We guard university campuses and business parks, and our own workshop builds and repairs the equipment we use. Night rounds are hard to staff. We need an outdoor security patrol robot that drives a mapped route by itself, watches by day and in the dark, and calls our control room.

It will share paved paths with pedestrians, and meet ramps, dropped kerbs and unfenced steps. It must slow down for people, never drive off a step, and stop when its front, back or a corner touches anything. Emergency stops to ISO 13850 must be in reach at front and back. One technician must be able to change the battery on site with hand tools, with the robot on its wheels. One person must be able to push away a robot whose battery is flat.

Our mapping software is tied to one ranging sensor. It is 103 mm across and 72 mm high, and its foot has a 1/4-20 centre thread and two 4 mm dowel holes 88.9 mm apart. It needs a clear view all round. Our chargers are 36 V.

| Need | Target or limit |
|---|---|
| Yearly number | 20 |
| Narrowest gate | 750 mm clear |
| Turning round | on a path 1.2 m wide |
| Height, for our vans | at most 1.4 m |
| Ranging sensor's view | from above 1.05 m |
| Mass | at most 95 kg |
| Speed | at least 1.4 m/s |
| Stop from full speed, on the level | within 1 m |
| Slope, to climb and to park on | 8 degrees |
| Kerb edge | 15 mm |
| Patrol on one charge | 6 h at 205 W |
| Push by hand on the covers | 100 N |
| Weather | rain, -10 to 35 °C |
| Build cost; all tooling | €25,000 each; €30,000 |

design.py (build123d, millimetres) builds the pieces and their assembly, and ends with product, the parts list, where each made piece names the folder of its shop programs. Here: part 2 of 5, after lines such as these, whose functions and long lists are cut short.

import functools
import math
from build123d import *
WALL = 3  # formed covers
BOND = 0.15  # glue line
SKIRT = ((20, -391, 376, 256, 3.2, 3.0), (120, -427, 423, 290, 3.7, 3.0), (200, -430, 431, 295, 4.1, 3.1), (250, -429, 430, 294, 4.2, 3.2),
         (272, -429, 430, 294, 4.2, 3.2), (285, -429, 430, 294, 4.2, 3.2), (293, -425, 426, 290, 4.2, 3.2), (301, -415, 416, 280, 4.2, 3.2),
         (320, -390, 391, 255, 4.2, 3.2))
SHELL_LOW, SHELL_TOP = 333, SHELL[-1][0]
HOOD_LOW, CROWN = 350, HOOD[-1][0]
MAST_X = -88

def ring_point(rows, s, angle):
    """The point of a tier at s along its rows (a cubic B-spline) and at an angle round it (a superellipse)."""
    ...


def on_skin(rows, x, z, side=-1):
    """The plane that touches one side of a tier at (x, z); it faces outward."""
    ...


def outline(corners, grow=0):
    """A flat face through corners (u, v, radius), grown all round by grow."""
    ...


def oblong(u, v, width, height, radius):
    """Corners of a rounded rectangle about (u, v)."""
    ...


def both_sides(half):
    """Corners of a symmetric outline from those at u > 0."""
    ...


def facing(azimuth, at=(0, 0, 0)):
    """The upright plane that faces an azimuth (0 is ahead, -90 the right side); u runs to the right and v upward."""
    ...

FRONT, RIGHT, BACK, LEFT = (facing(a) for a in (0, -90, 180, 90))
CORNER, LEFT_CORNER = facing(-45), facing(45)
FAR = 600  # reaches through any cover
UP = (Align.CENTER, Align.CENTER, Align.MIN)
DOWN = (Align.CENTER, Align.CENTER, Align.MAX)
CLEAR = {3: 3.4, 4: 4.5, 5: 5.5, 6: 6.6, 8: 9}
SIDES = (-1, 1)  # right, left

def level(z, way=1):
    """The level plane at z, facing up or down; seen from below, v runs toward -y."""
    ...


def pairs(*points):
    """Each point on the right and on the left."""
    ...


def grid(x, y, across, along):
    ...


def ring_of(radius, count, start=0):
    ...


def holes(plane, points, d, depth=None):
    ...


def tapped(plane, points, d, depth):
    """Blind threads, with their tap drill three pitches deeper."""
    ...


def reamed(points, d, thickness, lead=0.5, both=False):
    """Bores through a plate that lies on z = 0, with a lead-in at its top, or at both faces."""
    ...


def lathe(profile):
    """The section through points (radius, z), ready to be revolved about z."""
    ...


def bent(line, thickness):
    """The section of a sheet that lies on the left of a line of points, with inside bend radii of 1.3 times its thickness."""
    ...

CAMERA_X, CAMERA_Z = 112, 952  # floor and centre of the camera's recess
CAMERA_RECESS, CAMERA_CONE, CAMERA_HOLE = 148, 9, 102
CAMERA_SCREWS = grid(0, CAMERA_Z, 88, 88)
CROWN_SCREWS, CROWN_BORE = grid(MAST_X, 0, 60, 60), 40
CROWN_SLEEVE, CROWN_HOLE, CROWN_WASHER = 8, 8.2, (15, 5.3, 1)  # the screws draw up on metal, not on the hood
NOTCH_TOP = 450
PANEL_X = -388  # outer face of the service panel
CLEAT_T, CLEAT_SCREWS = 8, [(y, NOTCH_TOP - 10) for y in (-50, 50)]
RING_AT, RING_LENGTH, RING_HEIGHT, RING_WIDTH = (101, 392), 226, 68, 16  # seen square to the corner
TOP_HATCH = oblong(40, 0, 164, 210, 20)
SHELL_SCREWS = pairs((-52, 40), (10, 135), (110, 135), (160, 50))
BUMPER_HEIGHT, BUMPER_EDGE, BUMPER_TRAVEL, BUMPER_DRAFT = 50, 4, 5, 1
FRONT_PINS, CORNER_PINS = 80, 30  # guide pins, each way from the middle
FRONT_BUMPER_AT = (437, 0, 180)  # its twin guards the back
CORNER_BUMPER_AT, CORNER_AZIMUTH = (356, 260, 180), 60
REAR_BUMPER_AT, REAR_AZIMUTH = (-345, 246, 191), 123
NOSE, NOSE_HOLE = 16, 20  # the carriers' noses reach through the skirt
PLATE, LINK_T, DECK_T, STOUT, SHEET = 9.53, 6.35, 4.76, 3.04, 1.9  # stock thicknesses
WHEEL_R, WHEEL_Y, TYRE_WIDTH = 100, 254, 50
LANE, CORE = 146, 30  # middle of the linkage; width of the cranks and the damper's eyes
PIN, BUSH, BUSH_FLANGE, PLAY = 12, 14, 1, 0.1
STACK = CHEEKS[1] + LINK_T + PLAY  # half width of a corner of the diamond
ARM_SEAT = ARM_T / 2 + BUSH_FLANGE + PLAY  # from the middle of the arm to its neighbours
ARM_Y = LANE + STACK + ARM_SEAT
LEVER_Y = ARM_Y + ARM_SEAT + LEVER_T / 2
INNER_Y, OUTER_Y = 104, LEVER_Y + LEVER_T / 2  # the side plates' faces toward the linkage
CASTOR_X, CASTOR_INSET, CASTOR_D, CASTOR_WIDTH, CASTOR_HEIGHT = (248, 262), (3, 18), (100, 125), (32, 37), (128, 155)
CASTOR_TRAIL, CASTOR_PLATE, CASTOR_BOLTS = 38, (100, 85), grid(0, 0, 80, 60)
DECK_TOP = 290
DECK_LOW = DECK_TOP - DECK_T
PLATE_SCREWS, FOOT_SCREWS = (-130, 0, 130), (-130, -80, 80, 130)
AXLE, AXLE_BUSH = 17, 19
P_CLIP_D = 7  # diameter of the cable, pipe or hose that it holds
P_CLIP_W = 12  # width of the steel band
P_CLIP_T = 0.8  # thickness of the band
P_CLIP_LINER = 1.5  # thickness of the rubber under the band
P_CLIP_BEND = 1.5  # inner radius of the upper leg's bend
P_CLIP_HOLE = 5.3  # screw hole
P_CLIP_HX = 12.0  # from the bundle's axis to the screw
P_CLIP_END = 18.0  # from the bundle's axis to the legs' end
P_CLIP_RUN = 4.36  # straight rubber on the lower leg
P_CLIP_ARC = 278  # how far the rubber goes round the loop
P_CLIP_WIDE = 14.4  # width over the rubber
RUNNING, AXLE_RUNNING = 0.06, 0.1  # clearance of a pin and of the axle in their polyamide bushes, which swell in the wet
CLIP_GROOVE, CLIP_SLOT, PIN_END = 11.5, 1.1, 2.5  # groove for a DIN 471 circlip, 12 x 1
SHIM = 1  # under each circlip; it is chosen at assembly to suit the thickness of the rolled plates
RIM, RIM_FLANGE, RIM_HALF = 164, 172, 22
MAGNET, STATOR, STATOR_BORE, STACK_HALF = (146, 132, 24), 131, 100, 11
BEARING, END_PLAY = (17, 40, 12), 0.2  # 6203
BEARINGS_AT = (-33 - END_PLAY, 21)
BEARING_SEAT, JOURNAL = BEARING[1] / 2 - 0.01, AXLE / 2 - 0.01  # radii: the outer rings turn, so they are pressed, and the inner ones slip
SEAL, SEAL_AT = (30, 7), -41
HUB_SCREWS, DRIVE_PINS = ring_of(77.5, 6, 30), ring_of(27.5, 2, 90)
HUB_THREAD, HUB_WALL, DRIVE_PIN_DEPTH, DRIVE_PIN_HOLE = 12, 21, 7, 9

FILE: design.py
BRAKE_D, BRAKE_BORE, BRAKE_AT, BRAKE_LENGTH, BRAKE_SCREWS = 93, 32, 1, 19, ring_of(41, 3, 0)
ENCODER_R = 34
READER_SCREWS = pairs((-ENCODER_R, 9))
LEAD_WAY, LEAD_HOLE = (0, -38), 8  # the brake's lead passes the carrier here
AXLE_SEAT, AXLE_FLAT = 22, 7.7
AXLE_BORE, TIP_BORE, TIP_BORE_DEPTH = 8, 12, 115  # the lead's way is drilled from both ends, each under ten diameters deep
AXLE_TIP = 47  # the hub's bearing is on the axle before the magnets reach the stator
AXLE_STEP, AXLE_GROOVE = LANE + STACK - WHEEL_Y, LANE - STACK - SHIM - CLIP_SLOT - WHEEL_Y
AXLE_END = AXLE_GROOVE - PIN_END
ARM_JOURNAL, ARM_JOURNAL_END = (AXLE - AXLE_RUNNING) / 2, ARM_Y + ARM_SEAT - WHEEL_Y  # its radius in the arm's bushes, and where the lever's seat begins
KEY, KEY_LENGTH, KEY_AT, KEY_DEPTH, KEYWAY_TOP = 6, 10, -5, 3.5, 13.8  # DIN 6885 A 6 x 6
CROSS_HOLE, CROSS_AT, FLAT_LENGTH, POTTING = 7, -16, 10, 25
SEAT_GROOVE = (21, 1.3)  # groove for a DIN 471 circlip, 22 x 1.2
AXLE_OUTER = [(7.7, AXLE_TIP), (JOURNAL, AXLE_TIP - 0.8), (JOURNAL, 21), (10.7, 21), (10.99, 20.5), (10.99, -STACK_HALF), (12, -STACK_HALF), (12, -21)]
AXLE_INNER = [(5, AXLE_END), ((PIN - RUNNING) / 2, AXLE_END + 1), ((PIN - RUNNING) / 2, AXLE_STEP), (7.5, AXLE_STEP), (ARM_JOURNAL, AXLE_STEP + 1),
              (ARM_JOURNAL, ARM_JOURNAL_END), (JOURNAL, ARM_JOURNAL_END), (JOURNAL, -21), (12, -21)]
HUB_OUTSIDE = [(33, AXLE_TIP + 4), (34, AXLE_TIP + 3), (34, 26), (RIM_FLANGE / 2 - 1, 26), (RIM_FLANGE / 2, 25), (RIM_FLANGE / 2, RIM_HALF)]
HUB_RIM = [(RIM / 2 - 1, -RIM_HALF), (RIM / 2, 1 - RIM_HALF), (RIM / 2, RIM_HALF), (RIM_FLANGE / 2, RIM_HALF)]
HUB_BORE = [(73.6, -RIM_HALF), (73.03, -20.5), (73.03, MAGNET[2] / 2), (69, MAGNET[2] / 2), (69, HUB_WALL), (20.5, HUB_WALL), (BEARING_SEAT, HUB_WALL + 0.5),
            (BEARING_SEAT, 33), (17, 33), (17, AXLE_TIP + 1)]
LID_OUTSIDE = [(24, SEAL_AT), (25, SEAL_AT + 1), (25, -28), (RIM_FLANGE / 2 - 1, -28), (RIM_FLANGE / 2, -27), (RIM_FLANGE / 2, -RIM_HALF)]
LID_SPIGOT = [(72.5, -15.5), (73, -16), (73, -RIM_HALF), (RIM_FLANGE / 2, -RIM_HALF)]
LID_BORE = [(68, -15.5), (68, -21), (20.5, -21), (BEARING_SEAT, -21.5), (BEARING_SEAT, BEARINGS_AT[0]), (SEAL[0] / 2, BEARINGS_AT[0]), (SEAL[0] / 2, SEAL_AT)]
O_RING_AT, O_RING_GROOVE = -18.5, (142.8, 2.65)
CARRIER_OUTSIDE = [(49.4, STACK_HALF), (49.97, STACK_HALF - 0.6), (49.97, -STACK_HALF + 2), (52, -STACK_HALF + 2), (52, -STACK_HALF)]
CARRIER_BORE = [(BRAKE_D / 2 + 0.55, STACK_HALF), (BRAKE_D / 2 + 0.05, STACK_HALF - 0.5), (BRAKE_D / 2 + 0.05, BRAKE_AT), (AXLE_SEAT / 2 + 0.3, BRAKE_AT),
                (AXLE_SEAT / 2, BRAKE_AT - 0.3), (AXLE_SEAT / 2, -STACK_HALF)]


def make_axle():
    step, point = AXLE_TIP - TIP_BORE_DEPTH, 0.3 * (TIP_BORE - AXLE_BORE)
    bore = [(AXLE_BORE / 2, AXLE_END), (AXLE_BORE / 2, step - point), (TIP_BORE / 2, step), (TIP_BORE / 2, AXLE_TIP)]
    with BuildPart() as axle:
        revolve(lathe([*AXLE_OUTER[:-1], *AXLE_INNER[::-1], *bore]))
        for z, (d, width) in ((AXLE_GROOVE, (CLIP_GROOVE, CLIP_SLOT)), (BRAKE_AT, SEAT_GROOVE)):
            with BuildSketch(Plane.XY.offset(z)):
                Circle(AXLE_SEAT)
                Circle(d / 2, mode=Mode.SUBTRACT)
            extrude(amount=width, mode=Mode.SUBTRACT)
        with Locations((AXLE_FLAT, 0, LEVER_Y - WHEEL_Y)):
            Box(5, AXLE, FLAT_LENGTH, align=(Align.MIN, Align.CENTER, Align.CENTER), mode=Mode.SUBTRACT)
        with BuildSketch(Plane.YZ.offset(AXLE_SEAT / 2 - KEY_DEPTH)):
            with Locations((0, KEY_AT)):
                SlotOverall(KEY_LENGTH, KEY, rotation=90)
        extrude(amount=KEY, mode=Mode.SUBTRACT)
        holes(Plane.YZ.offset(AXLE_SEAT), [(0, CROSS_AT)], CROSS_HOLE, AXLE_SEAT)
    return axle.part


def make_hub_shell():
    with BuildPart() as hub:
        revolve(lathe([(0, HUB_OUTSIDE[0][1]), *HUB_OUTSIDE[:-1], *HUB_RIM[::-1], *HUB_BORE, (0, HUB_BORE[-1][1])]))
        tapped(level(-RIM_HALF, -1), HUB_SCREWS, 4, HUB_THREAD)
        holes(level(HUB_WALL), DRIVE_PINS, 5, DRIVE_PIN_HOLE)
    return hub.part


def make_hub_lid():
    with BuildPart() as lid:
        revolve(lathe([*LID_OUTSIDE[:-1], *LID_SPIGOT[::-1], *LID_BORE]))
        with BuildSketch(Plane.XY.offset(O_RING_AT)):
            Circle(RIM / 2)
            Circle(O_RING_GROOVE[0] / 2, mode=Mode.SUBTRACT)
        extrude(amount=O_RING_GROOVE[1] / 2, both=True, mode=Mode.SUBTRACT)
        holes(Plane.XY, HUB_SCREWS, CLEAR[4])
    return lid.part


def make_stator_carrier():
    with BuildPart() as carrier:
        revolve(lathe([*CARRIER_OUTSIDE, *CARRIER_BORE[::-1]]))
        Box(KEYWAY_TOP, KEY, 40, align=(Align.MIN, Align.CENTER, Align.CENTER), mode=Mode.SUBTRACT)
        holes(Plane.XY, BRAKE_SCREWS, CLEAR[4])
        holes(Plane.XY, READER_SCREWS, 3)
        holes(Plane.XY, [LEAD_WAY], LEAD_HOLE)
    return carrier.part


# ---------------------------------------------------------------- frame and electrics
DECK = [(421, 82, 1170), (411, 191, 130), (342, 260, 150), (213, 284, 700), (-143, 285, 870), (-283, 263, 280), (-380, 205, 150), (-419, 106, 270)]
DECK += [(x, -y, r) for x, y, r in DECK[::-1]]
DECK_SCREWS = pairs(*[(x, y) for x in PLATE_SCREWS for y in (INNER_Y - PLATE / 2, OUTER_Y + PLATE / 2)])
DECK_WAYS = [oblong(-5, 0, 190, 84, 20), *[oblong(0, side * LANE, 44, 76, 8) for side in SIDES]]  # for the glands, and the top of each diamond
POST, POSTS, POST_THREAD = 20, pairs((-45, 160), (160, 160)), 18
SILL_Y, SILL_T, SILL_HEIGHT, SILL_LEAD, SILL_THREAD = POSTS[1][1] + POST / 2, 16, 40, 4, 18  # the posts are lowered between two bevelled sills
SILL_X, SILL_SPAN = (POSTS[0][0] + POSTS[2][0]) / 2, POSTS[2][0] - POSTS[0][0]
SILL_HALF, SILL_FEET = SILL_SPAN / 2 + 30, [(k * (SILL_SPAN / 2 + 18), SILL_T / 2) for k in (-1, 0, 1)]
SILL = [(0, 0), (SILL_T, 0), (SILL_T, SILL_HEIGHT), (SILL_LEAD, SILL_HEIGHT), (0, SILL_HEIGHT - SILL_LEAD)]
POST_BOLTS = (12, 28)  # above the deck: a straight driver reaches them through the gap over the skirt
SILL_BOLTS = [(end * SILL_SPAN / 2, z) for end in SIDES for z in POST_BOLTS]
NECK_X, NECK_CORNER, NECK_TAB = 284, 48, (26, 110)  # the dark wall that stands back in that gap; its tab's depth and half width
NECK_SCREWS = pairs((NECK_X - 18, 32), (NECK_X - 18, 96))
GASKET, FOAM = 2, 3  # the gap that spacers keep, and the sponge that is squeezed into it
UPPER_TOP, UPPER_T = SHELL_TOP - WALL - GASKET, 6.35
UPPER_LOW = UPPER_TOP - UPPER_T
SHELF_TOP, SHELF_ENDS, SHELF_HALF, SHELF_BOLT = 490, (-170, 322), POSTS[1][1] - POST / 2, 466
MAST_POSTS, STANDOFF = pairs((-25, 60)), 25
MAST_TOP = CROWN - WALL - CROWN_WASHER[2] - STANDOFF
MAST_LENGTH = MAST_TOP - PLATE - UPPER_TOP
FANS, FAN_PITCH = pairs((30, 48)), 71.5
FAN_SCREWS = [p for x, y in FANS for p in grid(x, y, FAN_PITCH, FAN_PITCH)]
CABLE_WAY, GROMMET_HOLE = (-25, 0), 26
CAMERA_FOOT = pairs((86, 32))
PANEL_FOOT = pairs((PANEL_X + 16, 20), (PANEL_X + 16, 56))
MAIN_SWITCH, CHARGE_SOCKET = (62, 388), (-62, 388)  # seen from behind
RESET_BUTTON, KEY_SWITCH = (-24, 346), (24, 346)  # the key opens the brakes
SCANNERS = [(348, -193, -CORNER_AZIMUTH), (-326, 169, REAR_AZIMUTH)]  # x, y and azimuth; they look out through the gap above the skirt
SCANNER_FEET, SCANNER_R = [(end * 14, 0) for end in SIDES], 24
# The ground scanner hangs head down and looks out through the same gap; its plane meets the ground 1.15 m ahead of the bumper, across the whole way.
SCAN_DIP, SCAN_ROOF = 15, 26
GROUND_SCANNER = Pos(325, 0, 370) * Rot(0, SCAN_DIP, 0) * Rot(180, 0, 0)
DROPS = [point for end in SIDES for point in pairs((end * 374, 85), (end * 190, 246))]  # eight beams fall just inside the skirt, round all six wheels
DROP_SENSOR = (44, 18, 32)
BOX_X, BOX_HALF, BOX_HEIGHT, BOX_FLANGE, MOUNT = (-215, 235), 128, 110, 20, 15
BOX_LOW = DECK_TOP + MOUNT
BOX_FLOOR, BOX_TOP, BOX_MIDDLE = BOX_LOW + SHEET, BOX_LOW + BOX_HEIGHT, sum(BOX_X) / 2
BOX_MOUNTS = pairs((-197, 108), (217, 108))
LID_SCREWS = [*pairs(*[(x, BOX_HALF + 12) for x in range(-190, 211, 100)]), *pairs((BOX_X[0] - 12, 55), (BOX_X[1] + 12, 55))]
BOX_RELIEF, CORNER_LAP, SEAL_T = 2.3 * SHEET + 1, 12, 1
GLAND_HOLE = 25.3  # M25 glands
FLOOR_GLANDS = [(60, -20), (60, 20), (-65, 0), (-20, 0)]  # motors, battery, bumpers
WALL_GLANDS = [(x, 330) for x in (-136, -96)]  # (x, z) in both side walls
FRONT_GLANDS = [(side * 56, 385) for side in SIDES]  # (y, z) in the front wall
CONTROLLER, CONTROLLER_AT, BOARD_T, BOARD_LIFT = (130, 80), (8, -78), 1.6, 8
CONTROLLER_HOLES = pairs((-60, 35), (0, 35), (60, 35))
LAMP_BOARD, LAMP_HOLES, LAMP_RISE, LAMP_FOOT = (120, 60), [(-53, 0), (53, 0)], 102, pairs((-22, 14))

# Bought units: x, y, length, width, height, sockets
BOX_UNITS = {"Right drive": (145, -76, 120, 72, 34, 7), "Left drive": (145, 76, 120, 72, 34, 7), "Converter 24 V": (42, 84, 74, 60, 30, 6),
             "Converter 12 V": (-42, 84, 74, 60, 30, 2), "Contactor": (-117, 0, 56, 76, 50, 4), "Safety controller": (-180, -42, 60, 116, 40, 14),
             "Fuse block": (-180, 60, 60, 76, 34, 8), "Release unit": (150, 0, 100, 56, 40, 8)}
SHELF_UNITS = {"Navigation computer": (152, 0, 200, 150, 60, 6), "Image processor": (-100, -82, 120, 100, 55, 5), "Ethernet switch": (-105, 100, 110, 70, 28, 8),
               "Router": (-112, 16, 90, 60, 25, 4), "Satellite receiver": (232, 114, 70, 46, 22, 3), "Amplifier": (232, -114, 70, 46, 22, 4),
               "Distribution block": (6, 0, 44, 200, 28, 14), "Stop junction": (-2, 124, 52, 30, 20, 3)}
HANGING_UNITS = {"Front junction": (236, 0, 40, 96, 20, 10), "Rear junction": (-290, 0, 40, 96, 20, 8)}  # under the deck, for bumpers and drop sensors
DECK_UNITS = {"Sonar junction": (-337, -130, 34, 96, 20, 4)}  # fingers reach it through the gap under the hood
UNITS = BOX_UNITS | SHELF_UNITS | HANGING_UNITS | DECK_UNITS
PLUG = 12  # height of a plug in its socket
UNIT_FLANGE = 3  # the units in the box are screwed down from above, by the corners of their base plates


def unit_feet(name):
    """A unit's screw holes, about its middle: four under a large one, two under a small one."""
    length, width = UNITS[name][2:4]
    feet = grid(0, 0, length - 14, width - 14)
    return feet if length * width > 8000 else feet[::3]


def unit_sockets(name):
    """One or two rows along its top, with room for fingers between the plugs."""
    length, width, _, count = UNITS[name][2:]
    room = max(length, width) - 4
    rows = (0,) if room / count >= 16 else (-11, 11)
    count //= len(rows)
    spots = [((k - (count - 1) / 2) * min(24, room / count), row) for k in range(count) for row in rows]
    return spots if length > width else [(row, s) for s, row in spots]


def unit_place(name):
    x, y = UNITS[name][:2]
    if name in HANGING_UNITS:
        return Pos(x, y, DECK_LOW) * Rot(180, 0, 0)
    return Pos(x, y, BOX_FLOOR if name in BOX_UNITS else SHELF_TOP if name in SHELF_UNITS else DECK_TOP)


def unit_screws(units):
    return [point for name in units for point in plan_of([unit_place(name)], unit_feet(name))]


def frame_at(at, azimuth):
    return Location(at, (0, 0, azimuth))


def plan_of(places, points):
    """Where points of several placed pieces lie, seen from above."""
    return [tuple((place * Pos(*point)).position)[:2] for place in places for point in points]


def block_at(angle, glue=BOND):
    """The place of a skirt block on the skirt's inner face, at an angle round it."""
    at, ahead = (ring_point(SKIRT, 3.7, math.radians(a)) for a in (angle, angle + 0.1))
    azimuth = math.degrees(math.atan2(at.X - ahead.X, ahead.Y - at.Y))
    return frame_at((at.X, at.Y, DECK_LOW), azimuth) * Pos(-WALL - glue, 0)


BLOCKS = [block_at(side * angle) for angle in (24, 63, 120) for side in SIDES] + [block_at(side * 154, 2 * BOND) for side in SIDES]  # the last two lie in the tightest curve
BLOCKS += [block_at(side * angle) for side in SIDES for angle in (70, 113)] + [block_at(side * 172) for side in SIDES]
BLOCK_SCREW = (-20, 0)
BUMPERS = [Rot(0, 0, turn) * Pos(*FRONT_BUMPER_AT) for turn in (0, 180)]
BUMPERS += [frame_at((x, side * y, z), side * azimuth) for (x, y, z), azimuth in ((CORNER_BUMPER_AT, CORNER_AZIMUTH), (REAR_BUMPER_AT, REAR_AZIMUTH)) for side in SIDES]
BUMPER_PINS = 2 * [FRONT_PINS] + 4 * [CORNER_PINS]
CARRIER_FRONT, CARRIER_HALF, GUIDE_LENGTH, SPRING_POCKET, GUIDE_BORE, GUIDE_FLARE = -22, 14, 40, 16, 8.5, 12
GUIDE_SLOT, POCKET_D = 3, 11.6  # one guide is a slot, so much longer than wide: for the print's scatter, its growth in the sun, and the bumper's rocking
LEG_INSET, LEG_SCREW_X, LEG_HEEL, LEG_THREAD = 14.5, -32, -90, 14  # two legs stand behind each carrier, inside its guides
CARRIER_SCREWS = [p for place, pins in zip(BUMPERS, BUMPER_PINS) for p in plan_of([place], pairs((LEG_SCREW_X, pins - LEG_INSET)))]
SCANNER_PLACES = [frame_at((x, y, DECK_TOP), azimuth) for x, y, azimuth in SCANNERS]
SCANNER_SCREWS = plan_of(SCANNER_PLACES, SCANNER_FEET)
RING_LAMPS = [frame_at((0, 0, DECK_TOP), side * 45) * Pos(345, -side * RING_AT[0]) for side in SIDES]
INFRARED_LAMPS = [frame_at((SHELF_ENDS[1] - 2, 0, SHELF_TOP), 0), *[frame_at((70, side * (SHELF_HALF - 4), SHELF_TOP), side * 90) for side in SIDES]]
SILLS = [frame_at((SILL_X, side * SILL_Y, DECK_TOP), 90 - side * 90) for side in SIDES]
SILL_SCREWS = plan_of(SILLS, SILL_FEET)
DROP_PLACES = [frame_at((x, y, DECK_LOW), 180 * (x < 0)) * Rot(180, 0, 0) for x, y in DROPS]
DROP_SCREWS = plan_of(DROP_PLACES, SCANNER_FEET)
DECK_CLEAR = {5: plan_of(BLOCKS, [BLOCK_SCREW]), 6: DECK_SCREWS + SILL_SCREWS + CARRIER_SCREWS,
              4: SCANNER_SCREWS + DROP_SCREWS + BOX_MOUNTS + unit_screws(HANGING_UNITS | DECK_UNITS)}
DECK_TAPS = {3: plan_of(RING_LAMPS, LAMP_FOOT), 4: PANEL_FOOT + NECK_SCREWS}
SHELF_TAPS = plan_of(INFRARED_LAMPS, LAMP_FOOT)
STAY_X, STAY_SLOTS, STAY_HEIGHT, STAY_REACH, STAY_TAB, STAY_PAD = (-152, 260), (-48, -22), 28, 86, 19, (16, 8)
STAY_BOLTS = pairs(*[(x + end * slot, SHELF_HALF) for end, x in zip(SIDES, STAY_X) for slot in STAY_SLOTS])
CLINCH_HOLE = {3: 4.2, 4: 5.4, 5: 6.4}
INSERT_D, INSERT_LENGTH = 6, 8


def make_deck():
    with BuildPart() as deck:
        with BuildSketch(level(DECK_LOW)):
            add(outline(DECK))
            add([outline(way) for way in DECK_WAYS], mode=Mode.SUBTRACT)
        extrude(amount=DECK_T)
        for size, points in DECK_CLEAR.items():
            holes(level(DECK_TOP), points, CLEAR[size])
        for size, points in DECK_TAPS.items():
            holes(level(DECK_TOP), points, size)
    return deck.part


def make_skirt_block():
    with BuildPart() as block:
        extrude(RIGHT * outline([(0, -32, 0), (0, -8, 0), (-4, 0, 0), (-28, 0, 0), (-28, -13, 0), (-6, -32, 0)]), amount=11, both=True)
        holes(Plane.XY, [BLOCK_SCREW], INSERT_D, INSERT_LENGTH + 3)
    return block.part


def make_carrier(pins):
    """Guides a bumper and holds its switch; it has the bumper's frame."""
    back, guides = FRONT.offset(-GUIDE_LENGTH), [(side * pins, 0) for side in SIDES]
    with BuildPart() as carrier:
        with BuildSketch(back):
            RectangleRounded(2 * pins + 24, 2 * CARRIER_HALF, 12)
        extrude(amount=GUIDE_LENGTH + CARRIER_FRONT)
        with BuildSketch(back):
            with Locations(*guides):
                Circle(NOSE / 2)
        extrude(amount=GUIDE_LENGTH - BUMPER_TRAVEL)
        holes(back, guides[:1], GUIDE_BORE)
        for depth, width, high in ((0, GUIDE_FLARE, GUIDE_BORE + 0.5), (17, GUIDE_BORE - 0.1, GUIDE_BORE - 0.2)):
            with BuildSketch(back.offset(depth)), Locations(guides[0]):
                Ellipse(width / 2, high / 2)
        loft(mode=Mode.SUBTRACT)  # the round bore flares sideways, so a bumper that is pushed at one end rocks
        holes(FRONT.offset(-BUMPER_TRAVEL), guides[:1], POCKET_D, SPRING_POCKET)
        for length, width, depth in ((GUIDE_SLOT, GUIDE_BORE, GUIDE_LENGTH), (GUIDE_SLOT / 2, POCKET_D, SPRING_POCKET)):
            with BuildSketch(FRONT.offset(-BUMPER_TRAVEL)), Locations(guides[1]):
                SlotCenterToCenter(length, width)
            extrude(amount=-depth, mode=Mode.SUBTRACT)
        holes(back, [(0, 0)], 12.5)  # for the M12 switch
        holes(back, [(side * (pins - LEG_INSET), 0) for side in SIDES], CLEAR[5])
    return carrier.part


def make_front_carrier():
    return make_carrier(FRONT_PINS)


def make_corner_carrier():
    return make_carrier(CORNER_PINS)


LEG_HEIGHTS = [DECK_LOW - z for _, _, z in (FRONT_BUMPER_AT, REAR_BUMPER_AT)]
LEG_FACE = Plane((-GUIDE_LENGTH, 0, PLATE / 2), z_dir=(1, 0, 0))


def leg_top(height):
    return Plane((LEG_SCREW_X, height, PLATE / 2), z_dir=(0, 1, 0))


def make_leg(height):
    """Drawn flat, y upward from the bumper's middle. A knock presses the carrier on its face and its heel on the deck."""
    hook = CARRIER_HALF + 0.3
    with BuildPart() as leg:
        extrude(outline([(-GUIDE_LENGTH, -CARRIER_HALF, 2), (-GUIDE_LENGTH, hook, 0), (CARRIER_FRONT, hook, 2), (CARRIER_FRONT, height, 2), (LEG_HEEL, height, 2),
                         (LEG_HEEL, height - 10, 10), (-58, -CARRIER_HALF, 6)]), amount=PLATE)
        tapped(leg_top(height), [(0, 0)], 6, LEG_THREAD)
        tapped(LEG_FACE, [(0, 0)], 5, LEG_THREAD)
    return leg.part


def make_long_leg():
    return make_leg(LEG_HEIGHTS[0])


def make_short_leg():
    return make_leg(LEG_HEIGHTS[1])


SPRING_D, SPRING_WIRE, SPRING_FITTED = 10.8, 0.9, SPRING_POCKET + BUMPER_TRAVEL


def make_bumper_spring():
    with BuildPart() as spring:
        Cylinder(SPRING_D / 2, SPRING_FITTED, align=UP)
        Hole(SPRING_D / 2 - SPRING_WIRE)
    return spring.part


def square_post(length, *ends):
    with BuildPart() as post:
        Box(POST, POST, length, align=UP)
        for end in (level(length), *ends):
            tapped(end, [(0, 0)], 6, POST_THREAD)
    return post.part


def make_post():
    with BuildPart() as post:
        add(square_post(UPPER_LOW - DECK_TOP))
        holes(RIGHT, [(0, SHELF_BOLT - DECK_TOP)], CLEAR[5])
        holes(RIGHT, [(0, z) for z in POST_BOLTS], 6)
    return post.part


def make_mast_post():
    return square_post(MAST_LENGTH, level(0, -1))


def make_sill():
    """Its inner face lies on y = 0."""
    with BuildPart() as sill:
        extrude(FRONT * outline([(y, z, 0) for y, z in SILL]), amount=SILL_HALF, both=True)
        tapped(Plane.XY, SILL_FEET, 6, SILL_THREAD)
        holes(RIGHT, SILL_BOLTS, CLEAR[6])
    return sill.part


def make_neck():
    """Closes the gap between the sills' front ends against spray; its upright tongue carries the ground scanner."""
    half, end = SILL_Y + SILL_T, SILL_X + SILL_HALF + 1
    line = [(end, -half), (NECK_X - NECK_CORNER, -half), (NECK_X, NECK_CORNER - half)]
    seat, slope = GROUND_SCANNER.position, math.tan(math.radians(SCAN_DIP))
    roof = [(x, seat.Z - (x - seat.X) * slope) for x in (NECK_X, seat.X + SCAN_ROOF)]
    with BuildPart() as neck:
        extrude(level(DECK_TOP) * bent([*line, *[(x, -y) for x, y in line[::-1]]], STOUT), amount=SILL_HEIGHT)
        with Locations((NECK_X, 0, DECK_TOP)):  # the reliefs beside the tab also drain the deck
            Box(4 * STOUT, 2 * (NECK_TAB[1] + 4), 6 * STOUT, mode=Mode.SUBTRACT)
        extrude(RIGHT * bent([(NECK_X - NECK_TAB[0], DECK_TOP), (NECK_X, DECK_TOP), (NECK_X, DECK_TOP + SILL_HEIGHT / 2)], STOUT), amount=NECK_TAB[1], both=True)
        extrude(RIGHT * bent([(NECK_X, DECK_TOP + SILL_HEIGHT / 2), *roof], STOUT), amount=SCAN_ROOF, both=True)
        holes(level(DECK_TOP), NECK_SCREWS, CLEAR[4], 5)
        holes(Plane(GROUND_SCANNER), SCANNER_FEET, CLEAR[4], 5)
    return neck.part


def make_shelf():
    low = SHELF_BOLT - 14
    with BuildPart() as shelf:
        extrude(FRONT.offset(SHELF_ENDS[0]) * bent([(SHELF_HALF, low), (SHELF_HALF, SHELF_TOP), (-SHELF_HALF, SHELF_TOP), (-SHELF_HALF, low)], STOUT),
                amount=SHELF_ENDS[1] - SHELF_ENDS[0])
        holes(RIGHT, [(x, SHELF_BOLT) for x, _ in (POSTS + STAY_BOLTS)[::2]], CLINCH_HOLE[5])
        holes(level(SHELF_TOP), unit_screws(SHELF_UNITS), CLEAR[4], 5)
        holes(level(SHELF_TOP), SHELF_TAPS, 3, 5)
    return shelf.part


def make_shell_stay():
    """Props the shell's lower half from the shelf; its foot lies on y = 0, and slots let it be set."""
    with BuildPart() as stay:
        extrude(bent([(STAY_SLOTS[0] - 14, 0), (0, 0), (STAY_REACH, STAY_REACH), (STAY_REACH - STAY_TAB, STAY_REACH + STAY_TAB)], STOUT), amount=STAY_HEIGHT / 2, both=True)
        with BuildSketch(RIGHT):
            with Locations(*[(x, 0) for x in STAY_SLOTS]):
                SlotCenterToCenter(8, CLEAR[5])
        extrude(amount=-STOUT, mode=Mode.SUBTRACT)
    return stay.part


COUNTERSINK = 13.5  # for an ISO 10642 M6 head


def make_upper_deck():
    with BuildPart() as deck:
        extrude(level(UPPER_LOW) * outline(oblong(56, 0, 240, 346, 14)), amount=UPPER_T)
        with Locations(*[(x, y, UPPER_TOP) for x, y in POSTS]):
            CounterSinkHole(CLEAR[6] / 2, COUNTERSINK / 2, counter_sink_angle=90)
        for d, points in ((CLEAR[6], MAST_POSTS), (5, SHELL_SCREWS + CAMERA_FOOT), (74, FANS), (CLEAR[5], FAN_SCREWS), (GROMMET_HOLE, [CABLE_WAY])):
            holes(level(UPPER_TOP), points, d)
    return deck.part


def make_shell_gasket():
    with BuildPart() as gasket:
        with BuildSketch(level(UPPER_TOP)):
            add(outline(oblong(56, 0, 236, 296, 50)))
            add(outline(TOP_HATCH), mode=Mode.SUBTRACT)
        extrude(amount=FOAM)
        holes(level(UPPER_TOP), SHELL_SCREWS, 10.5)
    return gasket.part


def make_mast_plate():
    with BuildPart() as plate:
        extrude(level(MAST_TOP - PLATE) * outline([(-132, -44, 12), (-12, -78, 12), (-12, 78, 12), (-132, 44, 12)]), amount=PLATE)
        for d, points in ((CLEAR[6], MAST_POSTS), (5, CROWN_SCREWS), (CROWN_BORE, [(MAST_X, 0)])):
            holes(level(MAST_TOP), points, d)
    return plate.part


def make_camera_bracket():
    face, top = CAMERA_X - WALL, CAMERA_Z + 60
    with BuildPart() as bracket:
        extrude(RIGHT * bent([(CAMERA_FOOT[0][0] - 10, UPPER_TOP), (face, UPPER_TOP), (face, top)], STOUT), amount=60, both=True)
        extrude(FRONT * outline([(-60, 700, 0), (60, 700, 0), (60, top, 16), (-60, top, 16)]), amount=FAR, mode=Mode.INTERSECT)
        holes(FRONT.offset(face), [(0, CAMERA_Z)], CAMERA_HOLE, 5)
        holes(FRONT.offset(face), CAMERA_SCREWS, CLINCH_HOLE[4], 5)
        holes(level(UPPER_TOP), CAMERA_FOOT, CLEAR[5], 5)
    return bracket.part


def make_lamp_bracket():
    """Stands on z = 0 and faces +x."""
    top = LAMP_RISE + 33
    with BuildPart() as bracket:
        extrude(RIGHT * bent([(-34, 0), (0, 0), (0, top)], SHEET), amount=70, both=True)
        extrude(FRONT * outline(both_sides([(25, -5, 0), (25, LAMP_RISE - 33, 8), (64, LAMP_RISE - 33, 5), (64, top, 5)])), amount=50, both=True, mode=Mode.INTERSECT)
        holes(FRONT, [(u, LAMP_RISE + v) for u, v in LAMP_HOLES], CLINCH_HOLE[3], 5)
        holes(Plane.XY, LAMP_FOOT, CLEAR[3], 5)
    return bracket.part


def make_service_panel():
    top = NOTCH_TOP + 4
    with BuildPart() as panel:
        extrude(RIGHT * bent([(PANEL_X, top), (PANEL_X, DECK_TOP), (PANEL_X + 38, DECK_TOP)], STOUT), amount=110, both=True)
        extrude(FRONT * outline(both_sides([(70, DECK_TOP - 5, 0), (70, 340, 8), (100, 340, 8), (100, top, 8)])), amount=FAR, both=True, mode=Mode.INTERSECT)
        holes(BACK.offset(-PANEL_X), [MAIN_SWITCH, CHARGE_SOCKET, KEY_SWITCH], 22.3, 5)  # 22 mm panel holes, IEC 60947-5-1
        extrude(BACK * outline(oblong(KEY_SWITCH[0], KEY_SWITCH[1] + 10, 3.2, 6, 0)), amount=FAR, mode=Mode.SUBTRACT)  # the notch keeps the key switch from turning
        holes(BACK.offset(-PANEL_X), CLEAT_SCREWS, CLINCH_HOLE[5], 5)
        holes(BACK.offset(-PANEL_X), [RESET_BUTTON], 16.2, 5)
        holes(level(DECK_TOP), PANEL_FOOT, CLEAR[4], 5)
    return panel.part


def make_box():
    """A pan with a flange on each wall; its corners are left open."""
    lip = BOX_TOP - SHEET
    with BuildPart() as box:
        for plane, (a, b), half in ((RIGHT, BOX_X, BOX_HALF), (FRONT.offset(BOX_MIDDLE), (-BOX_HALF, BOX_HALF), BOX_X[1] - BOX_MIDDLE)):
            line = [(a - BOX_FLANGE, lip), (a, lip), (a, BOX_LOW), (b, BOX_LOW), (b, lip), (b + BOX_FLANGE, lip)]
            extrude(plane * bent(line, SHEET), amount=half - BOX_RELIEF, both=True)
        floor = level(BOX_LOW)
        holes(floor, BOX_MOUNTS, CLEAR[4], 5)
        holes(floor, unit_screws(BOX_UNITS), CLINCH_HOLE[4], 5)
        holes(floor, plan_of([Pos(*CONTROLLER_AT)], CONTROLLER_HOLES), CLINCH_HOLE[3], 5)
        holes(floor, FLOOR_GLANDS, GLAND_HOLE, 5)
        holes(RIGHT, WALL_GLANDS, GLAND_HOLE)
        holes(FRONT.offset(BOX_X[1]), FRONT_GLANDS, GLAND_HOLE, 5)
        holes(level(BOX_TOP), LID_SCREWS, CLINCH_HOLE[4], 5)
    return box.part


def make_box_corner():
    """Bonded round an open corner of the box, where it also completes the flange. Its origin is that corner of the floor's underside."""
    lip = BOX_HEIGHT - SHEET - BOND
    pan = outline([(-50, -BOND, 0), (BOND, -BOND, 2.3 * SHEET + BOND), (BOND, lip, 1.3 * SHEET - BOND), (50, lip, 0), (50, FAR, 0), (-50, FAR, 0)])
    with BuildPart() as corner:
        for low, high, reach, radius in ((-WALL, BOX_HEIGHT, WALL, WALL), (lip - WALL, BOX_HEIGHT, BOX_FLANGE, BOX_FLANGE)):
            extrude(level(low) * outline([(-CORNER_LAP, -CORNER_LAP, 0), (reach, -CORNER_LAP, 0), (reach, reach, radius), (-CORNER_LAP, reach, 0)]), amount=high - low)
        wall = extrude(RIGHT.offset(BOX_RELIEF - BOND) * pan, amount=50, mode=Mode.SUBTRACT)
        mirror(wall, about=CORNER, mode=Mode.SUBTRACT)
    return corner.part


LID = oblong(BOX_MIDDLE, 0, BOX_X[1] - BOX_X[0] + 2 * BOX_FLANGE, 2 * (BOX_HALF + BOX_FLANGE), 20)


def make_box_gasket():
    with BuildPart() as gasket:
        with BuildSketch(level(BOX_TOP)):
            add(outline(LID))
            add(outline(LID, -17), mode=Mode.SUBTRACT)
        extrude(amount=FOAM)
        holes(level(BOX_TOP), LID_SCREWS, 8.5)
    return gasket.part


def make_box_lid():
    with BuildPart() as lid:
        extrude(level(BOX_TOP + GASKET) * outline(LID), amount=SHEET)
        holes(level(BOX_TOP), LID_SCREWS, CLEAR[4])
    return lid.part

def bare_board(size, screws):
    with BuildPart() as board:
        Box(*size, BOARD_T, align=UP)
        holes(Plane.XY, screws, 3.2)
    return board.part


def make_controller_board():
    return bare_board(CONTROLLER, CONTROLLER_HOLES)


def make_lamp_board():
    return bare_board(LAMP_BOARD, LAMP_HOLES)


# Terminals of the boards, in their own frames
LAMP_TERMINAL = (46, -20)
CONTROLLER_TERMINALS = {"supply": (44, 31), "drives": (42, -31), "computer": (18, -31), "right lamp": (14, 31), "left lamp": (28, 31), "safety": (-42, 31),
                        "sonars": (-18, -31)}

# ---------------------------------------------------------------- lidar mount and camera bezel
PEDESTAL_D, PEDESTAL_HEIGHT, PEDESTAL_FLOOR = 122, 70, 6
LIDAR_D, LIDAR_HEIGHT, LIDAR_SEAT, LIDAR_PLATE = 103, 72, 51, 10  # the seat is measured from the crown
LIDAR_DOWELS, LIDAR_LEAD = ring_of(44.45, 2, 90), (-15, 0)  # foot of a 16-line puck lidar: 1/4-20 thread, dowels 88.9 apart
DOWEL_DEPTH = 7  # in the plate; one dowel is round and the other a diamond pin
LIDAR_HOLES = (6.8, 18)  # for its screw, and for the plugs of its leads
LOCK_DIMPLE = (5.5, 2)  # the set screws clock the lidar by these
LOCK_SCREWS = (150, 195)  # azimuths of the set screws, at the back
LOCK_Z = LIDAR_SEAT - LIDAR_PLATE / 2
LIDAR_SEAL_AT, LIDAR_SEAL_GROOVE = 62, (107.8, 4)  # squeezes a 3 mm O-ring by a fifth
PEDESTAL_OUTSIDE = [(PEDESTAL_D / 2 - 2, PEDESTAL_HEIGHT), (PEDESTAL_D / 2, PEDESTAL_HEIGHT - 2), (PEDESTAL_D / 2, 0)]
PEDESTAL_BORE = [(52.6, PEDESTAL_HEIGHT), (52.1, PEDESTAL_HEIGHT - 0.5), (52.1, LIDAR_SEAT - LIDAR_PLATE), (49, LIDAR_SEAT - LIDAR_PLATE), (49, PEDESTAL_FLOOR),
                 (CROWN_BORE / 2, PEDESTAL_FLOOR), (CROWN_BORE / 2, 0)]
LIDAR_PLATE_OUTSIDE = [(51.2, 0), (52, 0.8), (52, LIDAR_PLATE)]
CAMERA_FLANGE, BEZEL_T = 3, 5
BEZEL_OUTSIDE = [(68, BEZEL_T), (70, BEZEL_T - 2), (70, 0)]
BEZEL_BORE = [(53.3, BEZEL_T), (52.3, BEZEL_T - 1), (52.3, 0)]
BEZEL_SCREWS = [(u, v - CAMERA_Z) for u, v in CAMERA_SCREWS]
PEDESTAL_SCREWS = [(x - MAST_X, y) for x, y in CROWN_SCREWS]


def make_pedestal():
    with BuildPart() as pedestal:
        revolve(lathe([*PEDESTAL_OUTSIDE, *PEDESTAL_BORE[::-1]]))
        with Locations((0, 0, LIDAR_SEAL_AT)):
            Cylinder(LIDAR_SEAL_GROOVE[0] / 2, LIDAR_SEAL_GROOVE[1], mode=Mode.SUBTRACT)
        holes(Plane.XY, PEDESTAL_SCREWS, CLEAR[5], 10)
        for azimuth in LOCK_SCREWS:
            holes(facing(azimuth).offset(PEDESTAL_D / 2), [(0, LOCK_Z)], 5, 11)
    return pedestal.part


def make_lidar_plate():
    with BuildPart() as plate:
        revolve(lathe([(0, 0), *LIDAR_PLATE_OUTSIDE, (0, LIDAR_PLATE)]))
        holes(Plane.XY, [(0, 0)], LIDAR_HOLES[0])
        holes(Plane.XY, LIDAR_DOWELS, 4)
        holes(Plane.XY, [LIDAR_LEAD], LIDAR_HOLES[1])
        for azimuth in LOCK_SCREWS:
            holes(facing(azimuth).offset(LIDAR_PLATE_OUTSIDE[-1][0]), [(0, LIDAR_PLATE / 2)], *LOCK_DIMPLE)
    return plate.part


def make_bezel():
    with BuildPart() as bezel:
        revolve(lathe([*BEZEL_OUTSIDE, *BEZEL_BORE[::-1]]))
        holes(Plane.XY, BEZEL_SCREWS, CLEAR[4])
    return bezel.part


# ---------------------------------------------------------------- standard parts
HEADS = {"ISO4762": {3: (5.5, 3), 4: (7, 4), 5: (8.5, 5), 6: (10, 6), 8: (13, 8), 6.35: (9.5, 6.35)}, "ISO7380": {4: (7.6, 2.2), 5: (9.5, 2.75), 6: (10.5, 3.3)},
         "ISO7045": {3: (5.6, 2.4)}, "TAPPING": {2.9: (5.5, 2.4), 4.8: (9.1, 4)}}
SCREWS = {"Hub screw": ("ISO4762", 4, 16), "Brake screw": ("ISO4762", 4, 20), "Reader screw": ("ISO4762", 3, 8), "Pinch screw": ("ISO4762", 6, 30),
          "Axle set screw": ("ISO4026", 6, 10), "Pad screw": ("ISO4762", 6, 30), "Castor bolt": ("ISO4762", 8, 25), "Tie screw": ("ISO4762", 6, 20),
          "Tray screw": ("ISO7380", 6, 16), "Battery screw": ("ISO10642", 5, 12), "Deck screw": ("ISO4762", 6, 16), "Post screw": ("ISO4762", 6, 30),
          "Skirt screw": ("ISO7380", 5, 12), "Carrier screw": ("ISO7380", 6, 16), "Scanner screw": ("ISO7380", 4, 10), "Lamp screw": ("ISO7045", 3, 6),
          "Panel screw": ("ISO7380", 4, 8), "Stay screw": ("ISO7380", 5, 10), "Box unit screw": ("ISO7380", 4, 10), "Shelf unit screw": ("ISO7380", 4, 8),
          "Lid screw": ("ISO7380", 4, 10), "Board screw": ("ISO7045", 3, 6), "Lamp board screw": ("ISO7045", 3, 6), "Shelf screw": ("ISO4762", 5, 30),
          "Upper deck screw": ("ISO10642", 6, 20), "Mast screw": ("ISO4762", 6, 20), "Mast plate screw": ("ISO4762", 6, 25), "Fan screw": ("TAPPING", 4.8, 13),
          "Bracket screw": ("ISO7380", 5, 10), "Shell screw": ("ISO7380", 5, 12), "Antenna screw": ("ISO7380", 4, 8), "Speaker screw": ("TAPPING", 2.9, 9.5),
          "Cleat screw": ("ISO7380", 5, 16), "Camera screw": ("ISO7380", 4, 20), "Pedestal screw": ("ISO4762", 5, 16), "Lock screw": ("ISO4026", 5, 10),
          "Guard screw": ("TAPPING", 4.8, 9.5), "Lidar screw": ("ISO4762", 6.35, 16), "Leg screw": ("ISO4762", 5, 30), "Junction screw": ("ISO7380", 4, 10),
          "Window camera screw": ("TAPPING", 2.9, 9.5), "Sill screw": ("ISO4762", 6, 20), "Neck screw": ("ISO7380", 4, 8), "Sled screw": ("ISO4762", 6, 16),
          "Ground scanner screw": ("ISO7380", 4, 8), "Drop sensor screw": ("ISO7380", 4, 10), "Door screw": ("ISO7380", 5, 16), "Clip screw": ("ISO7380", 5, 10)}


def hexagon(plane, across, length):
    extrude(plane * outline([(x, y, 0) for x, y in ring_of(across / math.sqrt(3), 6)]), amount=length)


def make_screw(standard, d, length):
    with BuildPart() as screw:
        Cylinder(d / 2, length, align=DOWN)
        chamfer(screw.edges().sort_by(Axis.Z)[0], 0.1 * d)
        across, height = HEADS.get(standard, {}).get(d, (0, 0))
        if standard == "ISO10642":
            Cone(d / 2, 1.12 * d, 0.62 * d, align=DOWN)
        elif standard == "ISO4762":
            Cylinder(across / 2, height, align=UP)
        elif height:
            revolve(lathe([(0, 0), (across / 2, 0), (across / 2, 0.2 * height), (0.42 * across, 0.6 * height), (0.27 * across, height), (0, height)]))
        with BuildSketch(level(height)):
            RegularPolygon((0.4 if standard == "ISO4762" else 0.28) * d, 6, major_radius=False)
        extrude(amount=-0.4 * d, mode=Mode.SUBTRACT)
    return screw.part


def make_ring(outside, bore, length):
    """Any plain ring or sleeve, standing on z = 0."""
    with BuildPart() as ring:
        Cylinder(outside / 2, length, align=UP)
        Hole(bore / 2)
    return ring.part


def make_turned(*profile):
    """Any part that is a plain section about z."""
    with BuildPart() as turned:
        revolve(lathe(profile))
    return turned.part


def make_race(outside, bore):
    """One ring of a hub bearing."""
    with BuildPart() as race:
        add(make_ring(outside, bore, BEARING[2]))
        chamfer(race.edges().filter_by(GeomType.CIRCLE), 0.5)
    return race.part


def make_dowel(d, length):
    return make_turned((0, 0), (0.4 * d, 0), (d / 2, 0.1 * d), (d / 2, length - 0.1 * d), (0.4 * d, length), (0, length))


def make_diamond_pin(d, length, land=1, waist=2.8, tight=0.02):
    """A dowel whose head is relieved along y, and so locates along x only."""
    shank, half = (d + tight) / 2, [(d / 2, -land / 2, 0), (d / 2, land / 2, 0), (0, waist / 2, 0)]
    with BuildPart() as pin:
        revolve(lathe([(0, 0), (0.4 * d, 0), (shank, 0.1 * d), (shank, DOWEL_DEPTH), (d / 2, DOWEL_DEPTH), (d / 2, length - 0.1 * d), (0.4 * d, length), (0, length)]))
        with BuildSketch(level(DOWEL_DEPTH)):
            Circle(d)
            add(outline([*half, *[(-x, -y, r) for x, y, r in half]]), mode=Mode.SUBTRACT)
        extrude(amount=length, mode=Mode.SUBTRACT)
    return pin.part


def make_p_clip_band():
    r, b = P_CLIP_D / 2 + P_CLIP_LINER + P_CLIP_T / 2, P_CLIP_BEND + P_CLIP_T / 2  # to the middle of the band: the loop, the upper leg's bend
    zl, zu = r + P_CLIP_T / 2, 1.5 * P_CLIP_T + 0.2
    fall = math.asin((zl - zu - b) / (r + b))
    xb = (r + b) * math.cos(fall)
    deg = math.degrees(fall)
    with BuildPart() as band:
        with BuildLine(Plane.XZ) as path:
            Line((P_CLIP_END, P_CLIP_T / 2), (0, P_CLIP_T / 2))
            CenterArc((0, zl), r, -90, -270 - deg)
            CenterArc((xb, zu + b), b, 180 - deg, 90 + deg)
            Line((xb, zu), (P_CLIP_END, zu))
        with BuildSketch(Plane(origin=(P_CLIP_END, 0, P_CLIP_T / 2), x_dir=(0, 1, 0), z_dir=(-1, 0, 0))):
            Rectangle(P_CLIP_W, P_CLIP_T)
        sweep(path=path.line)
        with Locations((P_CLIP_HX, 0)):
            Cylinder(P_CLIP_HOLE / 2, 10, mode=Mode.SUBTRACT)
        fillet(band.edges().filter_by(Axis.Z).group_by(Axis.X)[-1], 0.4 * P_CLIP_W)  # the legs' rounded ends
    return band.part


def make_p_clip_liner():
    r = P_CLIP_D / 2 + P_CLIP_LINER  # the band's inside
    zl = r + P_CLIP_T
    with BuildPart() as liner:
        with BuildSketch(Plane.YZ) as channel:  # a channel that grips the band's edges
            with Locations((0, (P_CLIP_T + P_CLIP_LINER - 0.8) / 2)):
                Rectangle(P_CLIP_WIDE, P_CLIP_T + P_CLIP_LINER + 0.8)
            with Locations((0, P_CLIP_T / 2)):
                Rectangle(P_CLIP_W + 0.1, P_CLIP_T + 0.1, mode=Mode.SUBTRACT)
            with Locations((0, -0.5)):
                Rectangle(P_CLIP_W - 4, 1.2, mode=Mode.SUBTRACT)
        extrude(amount=P_CLIP_RUN)
        revolve(channel.sketch, axis=Axis((0, 0, zl), (0, 1, 0)), revolution_arc=P_CLIP_ARC)
        split(bisect_by=Plane.XY)  # the screw presses the lips flat on the face below
    return liner.part


def make_clinch_nut(d):
    body, shank = {4: 7.9, 5: 8.7}[d] / 2, CLINCH_HOLE[d] / 2
    return make_turned((d / 2, -0.9), (shank, -0.9), (shank, 0), (body, 0), (body, 2), (d / 2, 2))


BLIND_NUT, BLIND_THREAD = 9, 7
BONDED_NUT, NUT_BOND = (18, 1.2, 6), 0.2  # diameter and thickness of its plate, and its height; the glue line between that flat plate and a curved cover


def make_blind_nut():
    shank = CLINCH_HOLE[4] / 2
    return make_turned((2, -0.9), (shank, -0.9), (shank, 0), (4, 0), (4, BLIND_NUT), (0, BLIND_NUT), (0, BLIND_THREAD), (2, BLIND_THREAD))


def make_bonded_nut():
    d, plate, height = BONDED_NUT
    return make_turned((2.5, 0), (d / 2, 0), (d / 2, plate), (4.5, plate), (4.5, height), (2.5, height))


def make_insert(d=5):
    return make_turned((d / 2, -INSERT_LENGTH), (INSERT_D / 2, -INSERT_LENGTH), (INSERT_D / 2, 0), (d / 2, 0))


def make_bush(length, bore=PIN, outside=BUSH, flange=20):
    low = BUSH_FLANGE - length
    return make_turned((bore / 2, low), (outside / 2 - 0.5, low), (outside / 2, low + 0.8), (outside / 2, 0), (flange / 2, 0), (flange / 2, BUSH_FLANGE), (bore / 2, BUSH_FLANGE))


def make_disc(d, thickness):
    """Any plain disc, standing on z = 0."""
    return make_turned((0, 0), (d / 2, 0), (d / 2, thickness), (0, thickness))


def make_nut(d, across, height, collar=0):
    with BuildPart() as nut:
        hexagon(Plane.XY, across, height)
        if collar:
            Cylinder(0.47 * across, height + collar, align=UP)
        Hole(d / 2)
    return nut.part


def make_circlip(groove, thickness, lug, back):
    with BuildPart() as clip:
        with BuildSketch():
            with Locations((0, 0.2 * back)):
                Circle(groove / 2 + 0.8 * back)
            Rectangle(3 * lug, groove, align=(Align.CENTER, Align.MAX))
            Circle(groove / 2 + lug, mode=Mode.INTERSECT)
            Circle(groove / 2, mode=Mode.SUBTRACT)
            Rectangle(lug, groove, align=(Align.CENTER, Align.MAX), mode=Mode.SUBTRACT)
        extrude(amount=thickness)
    return clip.part


def make_key():
    with BuildPart() as key:
        with BuildSketch():
            SlotOverall(KEY_LENGTH, KEY)
        extrude(amount=KEY)
    return key.part


def make_o_ring(radius, cord):
    with BuildPart() as ring:
        Torus(radius, cord / 2)
    return ring.part


def make_guide_screw():
    with BuildPart() as screw:
        revolve(lathe([(0, -11), (3, -11), (3, -2.6), (2.3, -2.6), (2.3, 0), (4, 0), (4, GUIDE_LENGTH), (6.5, GUIDE_LENGTH), (6.5, GUIDE_LENGTH + 5.5), (0, GUIDE_LENGTH + 5.5)]))
        with BuildSketch(level(GUIDE_LENGTH + 5.5)):
            RegularPolygon(2, 6, major_radius=False)
        extrude(amount=-3.3, mode=Mode.SUBTRACT)
    return screw.part


def make_mast_standoff():
    with BuildPart() as standoff:
        hexagon(Plane.XY, 8, STANDOFF)
        Cylinder(2.5, 8, align=DOWN)
        holes(level(STANDOFF), [(0, 0)], 5, 10)
    return standoff.part


GLAND, GLAND_THREAD, GLAND_BORE = 25, 9, 19


def make_gland():
    # Its two halves close round leads that have their plugs on; its seal, with a slit hole for each lead, is left out
    with BuildPart() as gland:
        Cylinder(13.5, GLAND, align=UP)
        fillet(gland.edges().sort_by(Axis.Z)[-1], 3)
        for z, length in ((0, 5), (9, 10)):
            hexagon(level(z), 29, length)
        Cylinder(12.5, GLAND_THREAD, align=DOWN)
        Hole(GLAND_BORE / 2)
    return gland.part


def make_grommet():
    r = GROMMET_HOLE / 2
    return make_turned((r - 3, -3), (r - 1, -3), (r + 0.8, 0), (r, 0), (r, UPPER_T), (r + 3, UPPER_T), (r + 3, UPPER_T + 2), (r - 3, UPPER_T + 2))


MOUNT_STUD = 10


def make_rubber_mount():
    # Its steel plates and studs are drawn in one with the rubber
    return make_turned((0, -MOUNT_STUD), (2, -MOUNT_STUD), (2, 0), (7.5, 0), (7.5, MOUNT), (2, MOUNT), (2, MOUNT + MOUNT_STUD), (0, MOUNT + MOUNT_STUD))


def make_stay_pad():
    with BuildPart() as pad:
        revolve(Plane.XZ * outline([(0, 0, 0), (STAY_PAD[0] / 2, 0, 0), (STAY_PAD[0] / 2, STAY_PAD[1], 7), (0, STAY_PAD[1], 0)]))
    return pad.part


SPINDLE_LENGTH, SPINDLE_CAP, SPINDLE_SQUEEZE = 65, (14, 10), 0.3  # its tip lies at z = 0


def make_spindle():
    with BuildPart() as spindle:
        with Locations((0, 0, -SPINDLE_CAP[1])):
            Cylinder(4, SPINDLE_LENGTH - SPINDLE_CAP[1], align=DOWN)
        chamfer(spindle.edges().sort_by(Axis.Z)[0], 0.8)
        hexagon(level(-SPINDLE_CAP[1]), 13, -5)
    return spindle.part


def make_spindle_cap():
    r, height = SPINDLE_CAP[0] / 2, SPINDLE_CAP[1]
    with BuildPart() as cap:
        revolve(Plane.XZ * outline([(0, -height, 0), (r, -height, 0), (r, 0, r - 0.2), (0, 0, 0)]))
    return cap.part


def spindle_reach(x, z):
    """The y of a spindle's tip when it is set against the flange of the wheel cover, whose face leans."""
    face, r = on_skin(SKIRT, x, z, 1), SPINDLE_CAP[0] / 2
    return face.origin.Y - (2 * WALL + BOND + r - SPINDLE_SQUEEZE) / face.z_dir.Y + r


# ---------------------------------------------------------------- bought units of the running gear
RACE, FORK_INSIDE, RACE_HEIGHT, FORK_T = 64, 44, (10, 11), (2.5, 3)
CASTOR_AXLES = [RIGHT * Pos(-CASTOR_TRAIL, d / 2 - height) for d, height in zip(CASTOR_D, CASTOR_HEIGHT)]


def make_castor_plate(e):
    race, rivet = -3 - 0.45 * RACE_HEIGHT[e], -3.2 - RACE_HEIGHT[e] - FORK_T[e]
    with BuildPart() as plate:
        extrude(outline(oblong(0, 0, *CASTOR_PLATE, 7.5)), amount=-3)
        holes(Plane.XY, CASTOR_BOLTS, CLEAR[8])
        revolve(lathe([(0, -3), (23, -3), (29.5, race), (6, race), (6, rivet), (9, rivet), (6, rivet - 3), (0, rivet - 3)]))  # upper race and king pin
    return plate.part


def make_castor_fork(e):
    axle, top, half = CASTOR_AXLES[e].position, -3 - RACE_HEIGHT[e], FORK_INSIDE / 2 + FORK_T[e]
    with BuildPart() as fork:
        extrude(RIGHT * outline([(RACE / 2, top, 0), (-RACE / 2, top, 0), (-54, axle.Z - 13, 12), (-29, axle.Z - 13, 12), (RACE / 2, top - RACE_HEIGHT[e], 0)]),
                amount=half, both=True)
        extrude(FRONT * outline(oblong(0, top - FORK_T[e] - 60, FORK_INSIDE, 120, 4)), amount=CASTOR_D[e], both=True, mode=Mode.SUBTRACT)
        with Locations((0, 0, top)):
            Cone(RACE / 2, 29.5, RACE_HEIGHT[e] / 2, align=UP)  # lower race
        holes(Plane.XY, [(0, 0)], 12.2, 20)
        with Locations(CASTOR_AXLES[e]):
            Cylinder(5, 2 * half + 16)
        for plane in (RIGHT, LEFT):
            hexagon(Plane(axle, z_dir=plane.z_dir).offset(half), 16, 6.5)
    return fork.part


def make_castor_wheel(e):
    axle, d, width = CASTOR_AXLES[e].position, CASTOR_D[e], CASTOR_WIDTH[e]
    half = [(5.1, 21.8, 0), (11, 21.8, 0), (11, 0.2 * width, 0), (0.33 * d, 0.2 * width, 0), (0.33 * d, 0.47 * width, 0), (0.38 * d, 0.47 * width, 0),
            (0.38 * d, width / 2, 0), (d / 2, width / 2, 0.16 * width)]
    with BuildPart() as wheel:
        revolve(Pos(axle) * outline([*half, *[(r, -y, corner) for r, y, corner in half[::-1]]]), Axis(axle, (0, 1, 0)))
    return wheel.part


DAMPER_SEAT, DAMPER_REACH, COIL_D, COIL_WIRE = 16, 111, 31, 3.2


def make_damper_end(d, bore=0):
    """An eye with its spring seat, and the tube or the rod."""
    with BuildPart() as end:
        Cylinder(10, CORE, rotation=(90, 0, 0))
        Cylinder(7, DAMPER_SEAT, align=UP)
        with Locations((0, 0, DAMPER_SEAT)):
            Cylinder(COIL_D / 2, 4, align=DOWN)
            Cylinder(d / 2, DAMPER_REACH - DAMPER_SEAT, align=UP)
            if bore:
                Cylinder(bore / 2, DAMPER_REACH, align=UP, mode=Mode.SUBTRACT)
        holes(RIGHT, [(0, 0)], PIN)
    return end.part


TYRE_STRETCH = 4  # its bore is so much smaller than the rim


def make_tyre():
    half = [((RIM - TYRE_STRETCH) / 2, RIM_HALF, 0), (RIM_FLANGE / 2, RIM_HALF, 0), (RIM_FLANGE / 2 + 2, TYRE_WIDTH / 2, 0), (WHEEL_R, TYRE_WIDTH / 2, 8)]
    grooves = [(WHEEL_R - depth, z + dz, 0) for z in (9, -9) for depth, dz in ((0, 1.5), (3, 1), (3, -1), (0, -1.5))]
    with BuildPart() as tyre:
        revolve(Plane.XZ * outline([*half, *grooves, *[(r, -z, corner) for r, z, corner in half[::-1]]]))
    return tyre.part


def make_stator():
    """Its stack lies against the carrier's shoulder, and the windings stand out at both ends."""
    low, bore = 2 - STACK_HALF, STATOR_BORE / 2
    with BuildPart() as stator:
        revolve(lathe([(bore, low), (53, low), (54, low - 5), (62, low - 5), (63, low), (STATOR / 2, low),
                       (STATOR / 2, STACK_HALF), (63, STACK_HALF), (62, STACK_HALF + 5), (54, STACK_HALF + 5), (53, STACK_HALF), (bore, STACK_HALF)]))
        with PolarLocations(STATOR / 2, 27):
            Box(4, 2.5, 2 * STACK_HALF + 2, mode=Mode.SUBTRACT)
    return stator.part


def make_brake():
    with BuildPart() as brake:
        revolve(lathe([(BRAKE_BORE / 2, 0), (BRAKE_D / 2, 0), (BRAKE_D / 2, BRAKE_LENGTH), (33.1, BRAKE_LENGTH), (33.1, 9), (BRAKE_BORE / 2, 9)]))
        holes(Plane.XY, BRAKE_SCREWS, 4, 10)
    return brake.part


def make_brake_disc():
    """The brake is powered while the hub is closed, so the drive pins turn the disc into the nearest pair of holes."""
    with BuildPart() as disc:
        revolve(lathe([(22, 9.1), (33, 9.1), (33, BRAKE_LENGTH + 0.5), (22, BRAKE_LENGTH + 0.5)]))
        reamed(ring_of(DRIVE_PINS[0][1], 12), 5.2, BRAKE_LENGTH + 0.5, 1.5)
    return disc.part
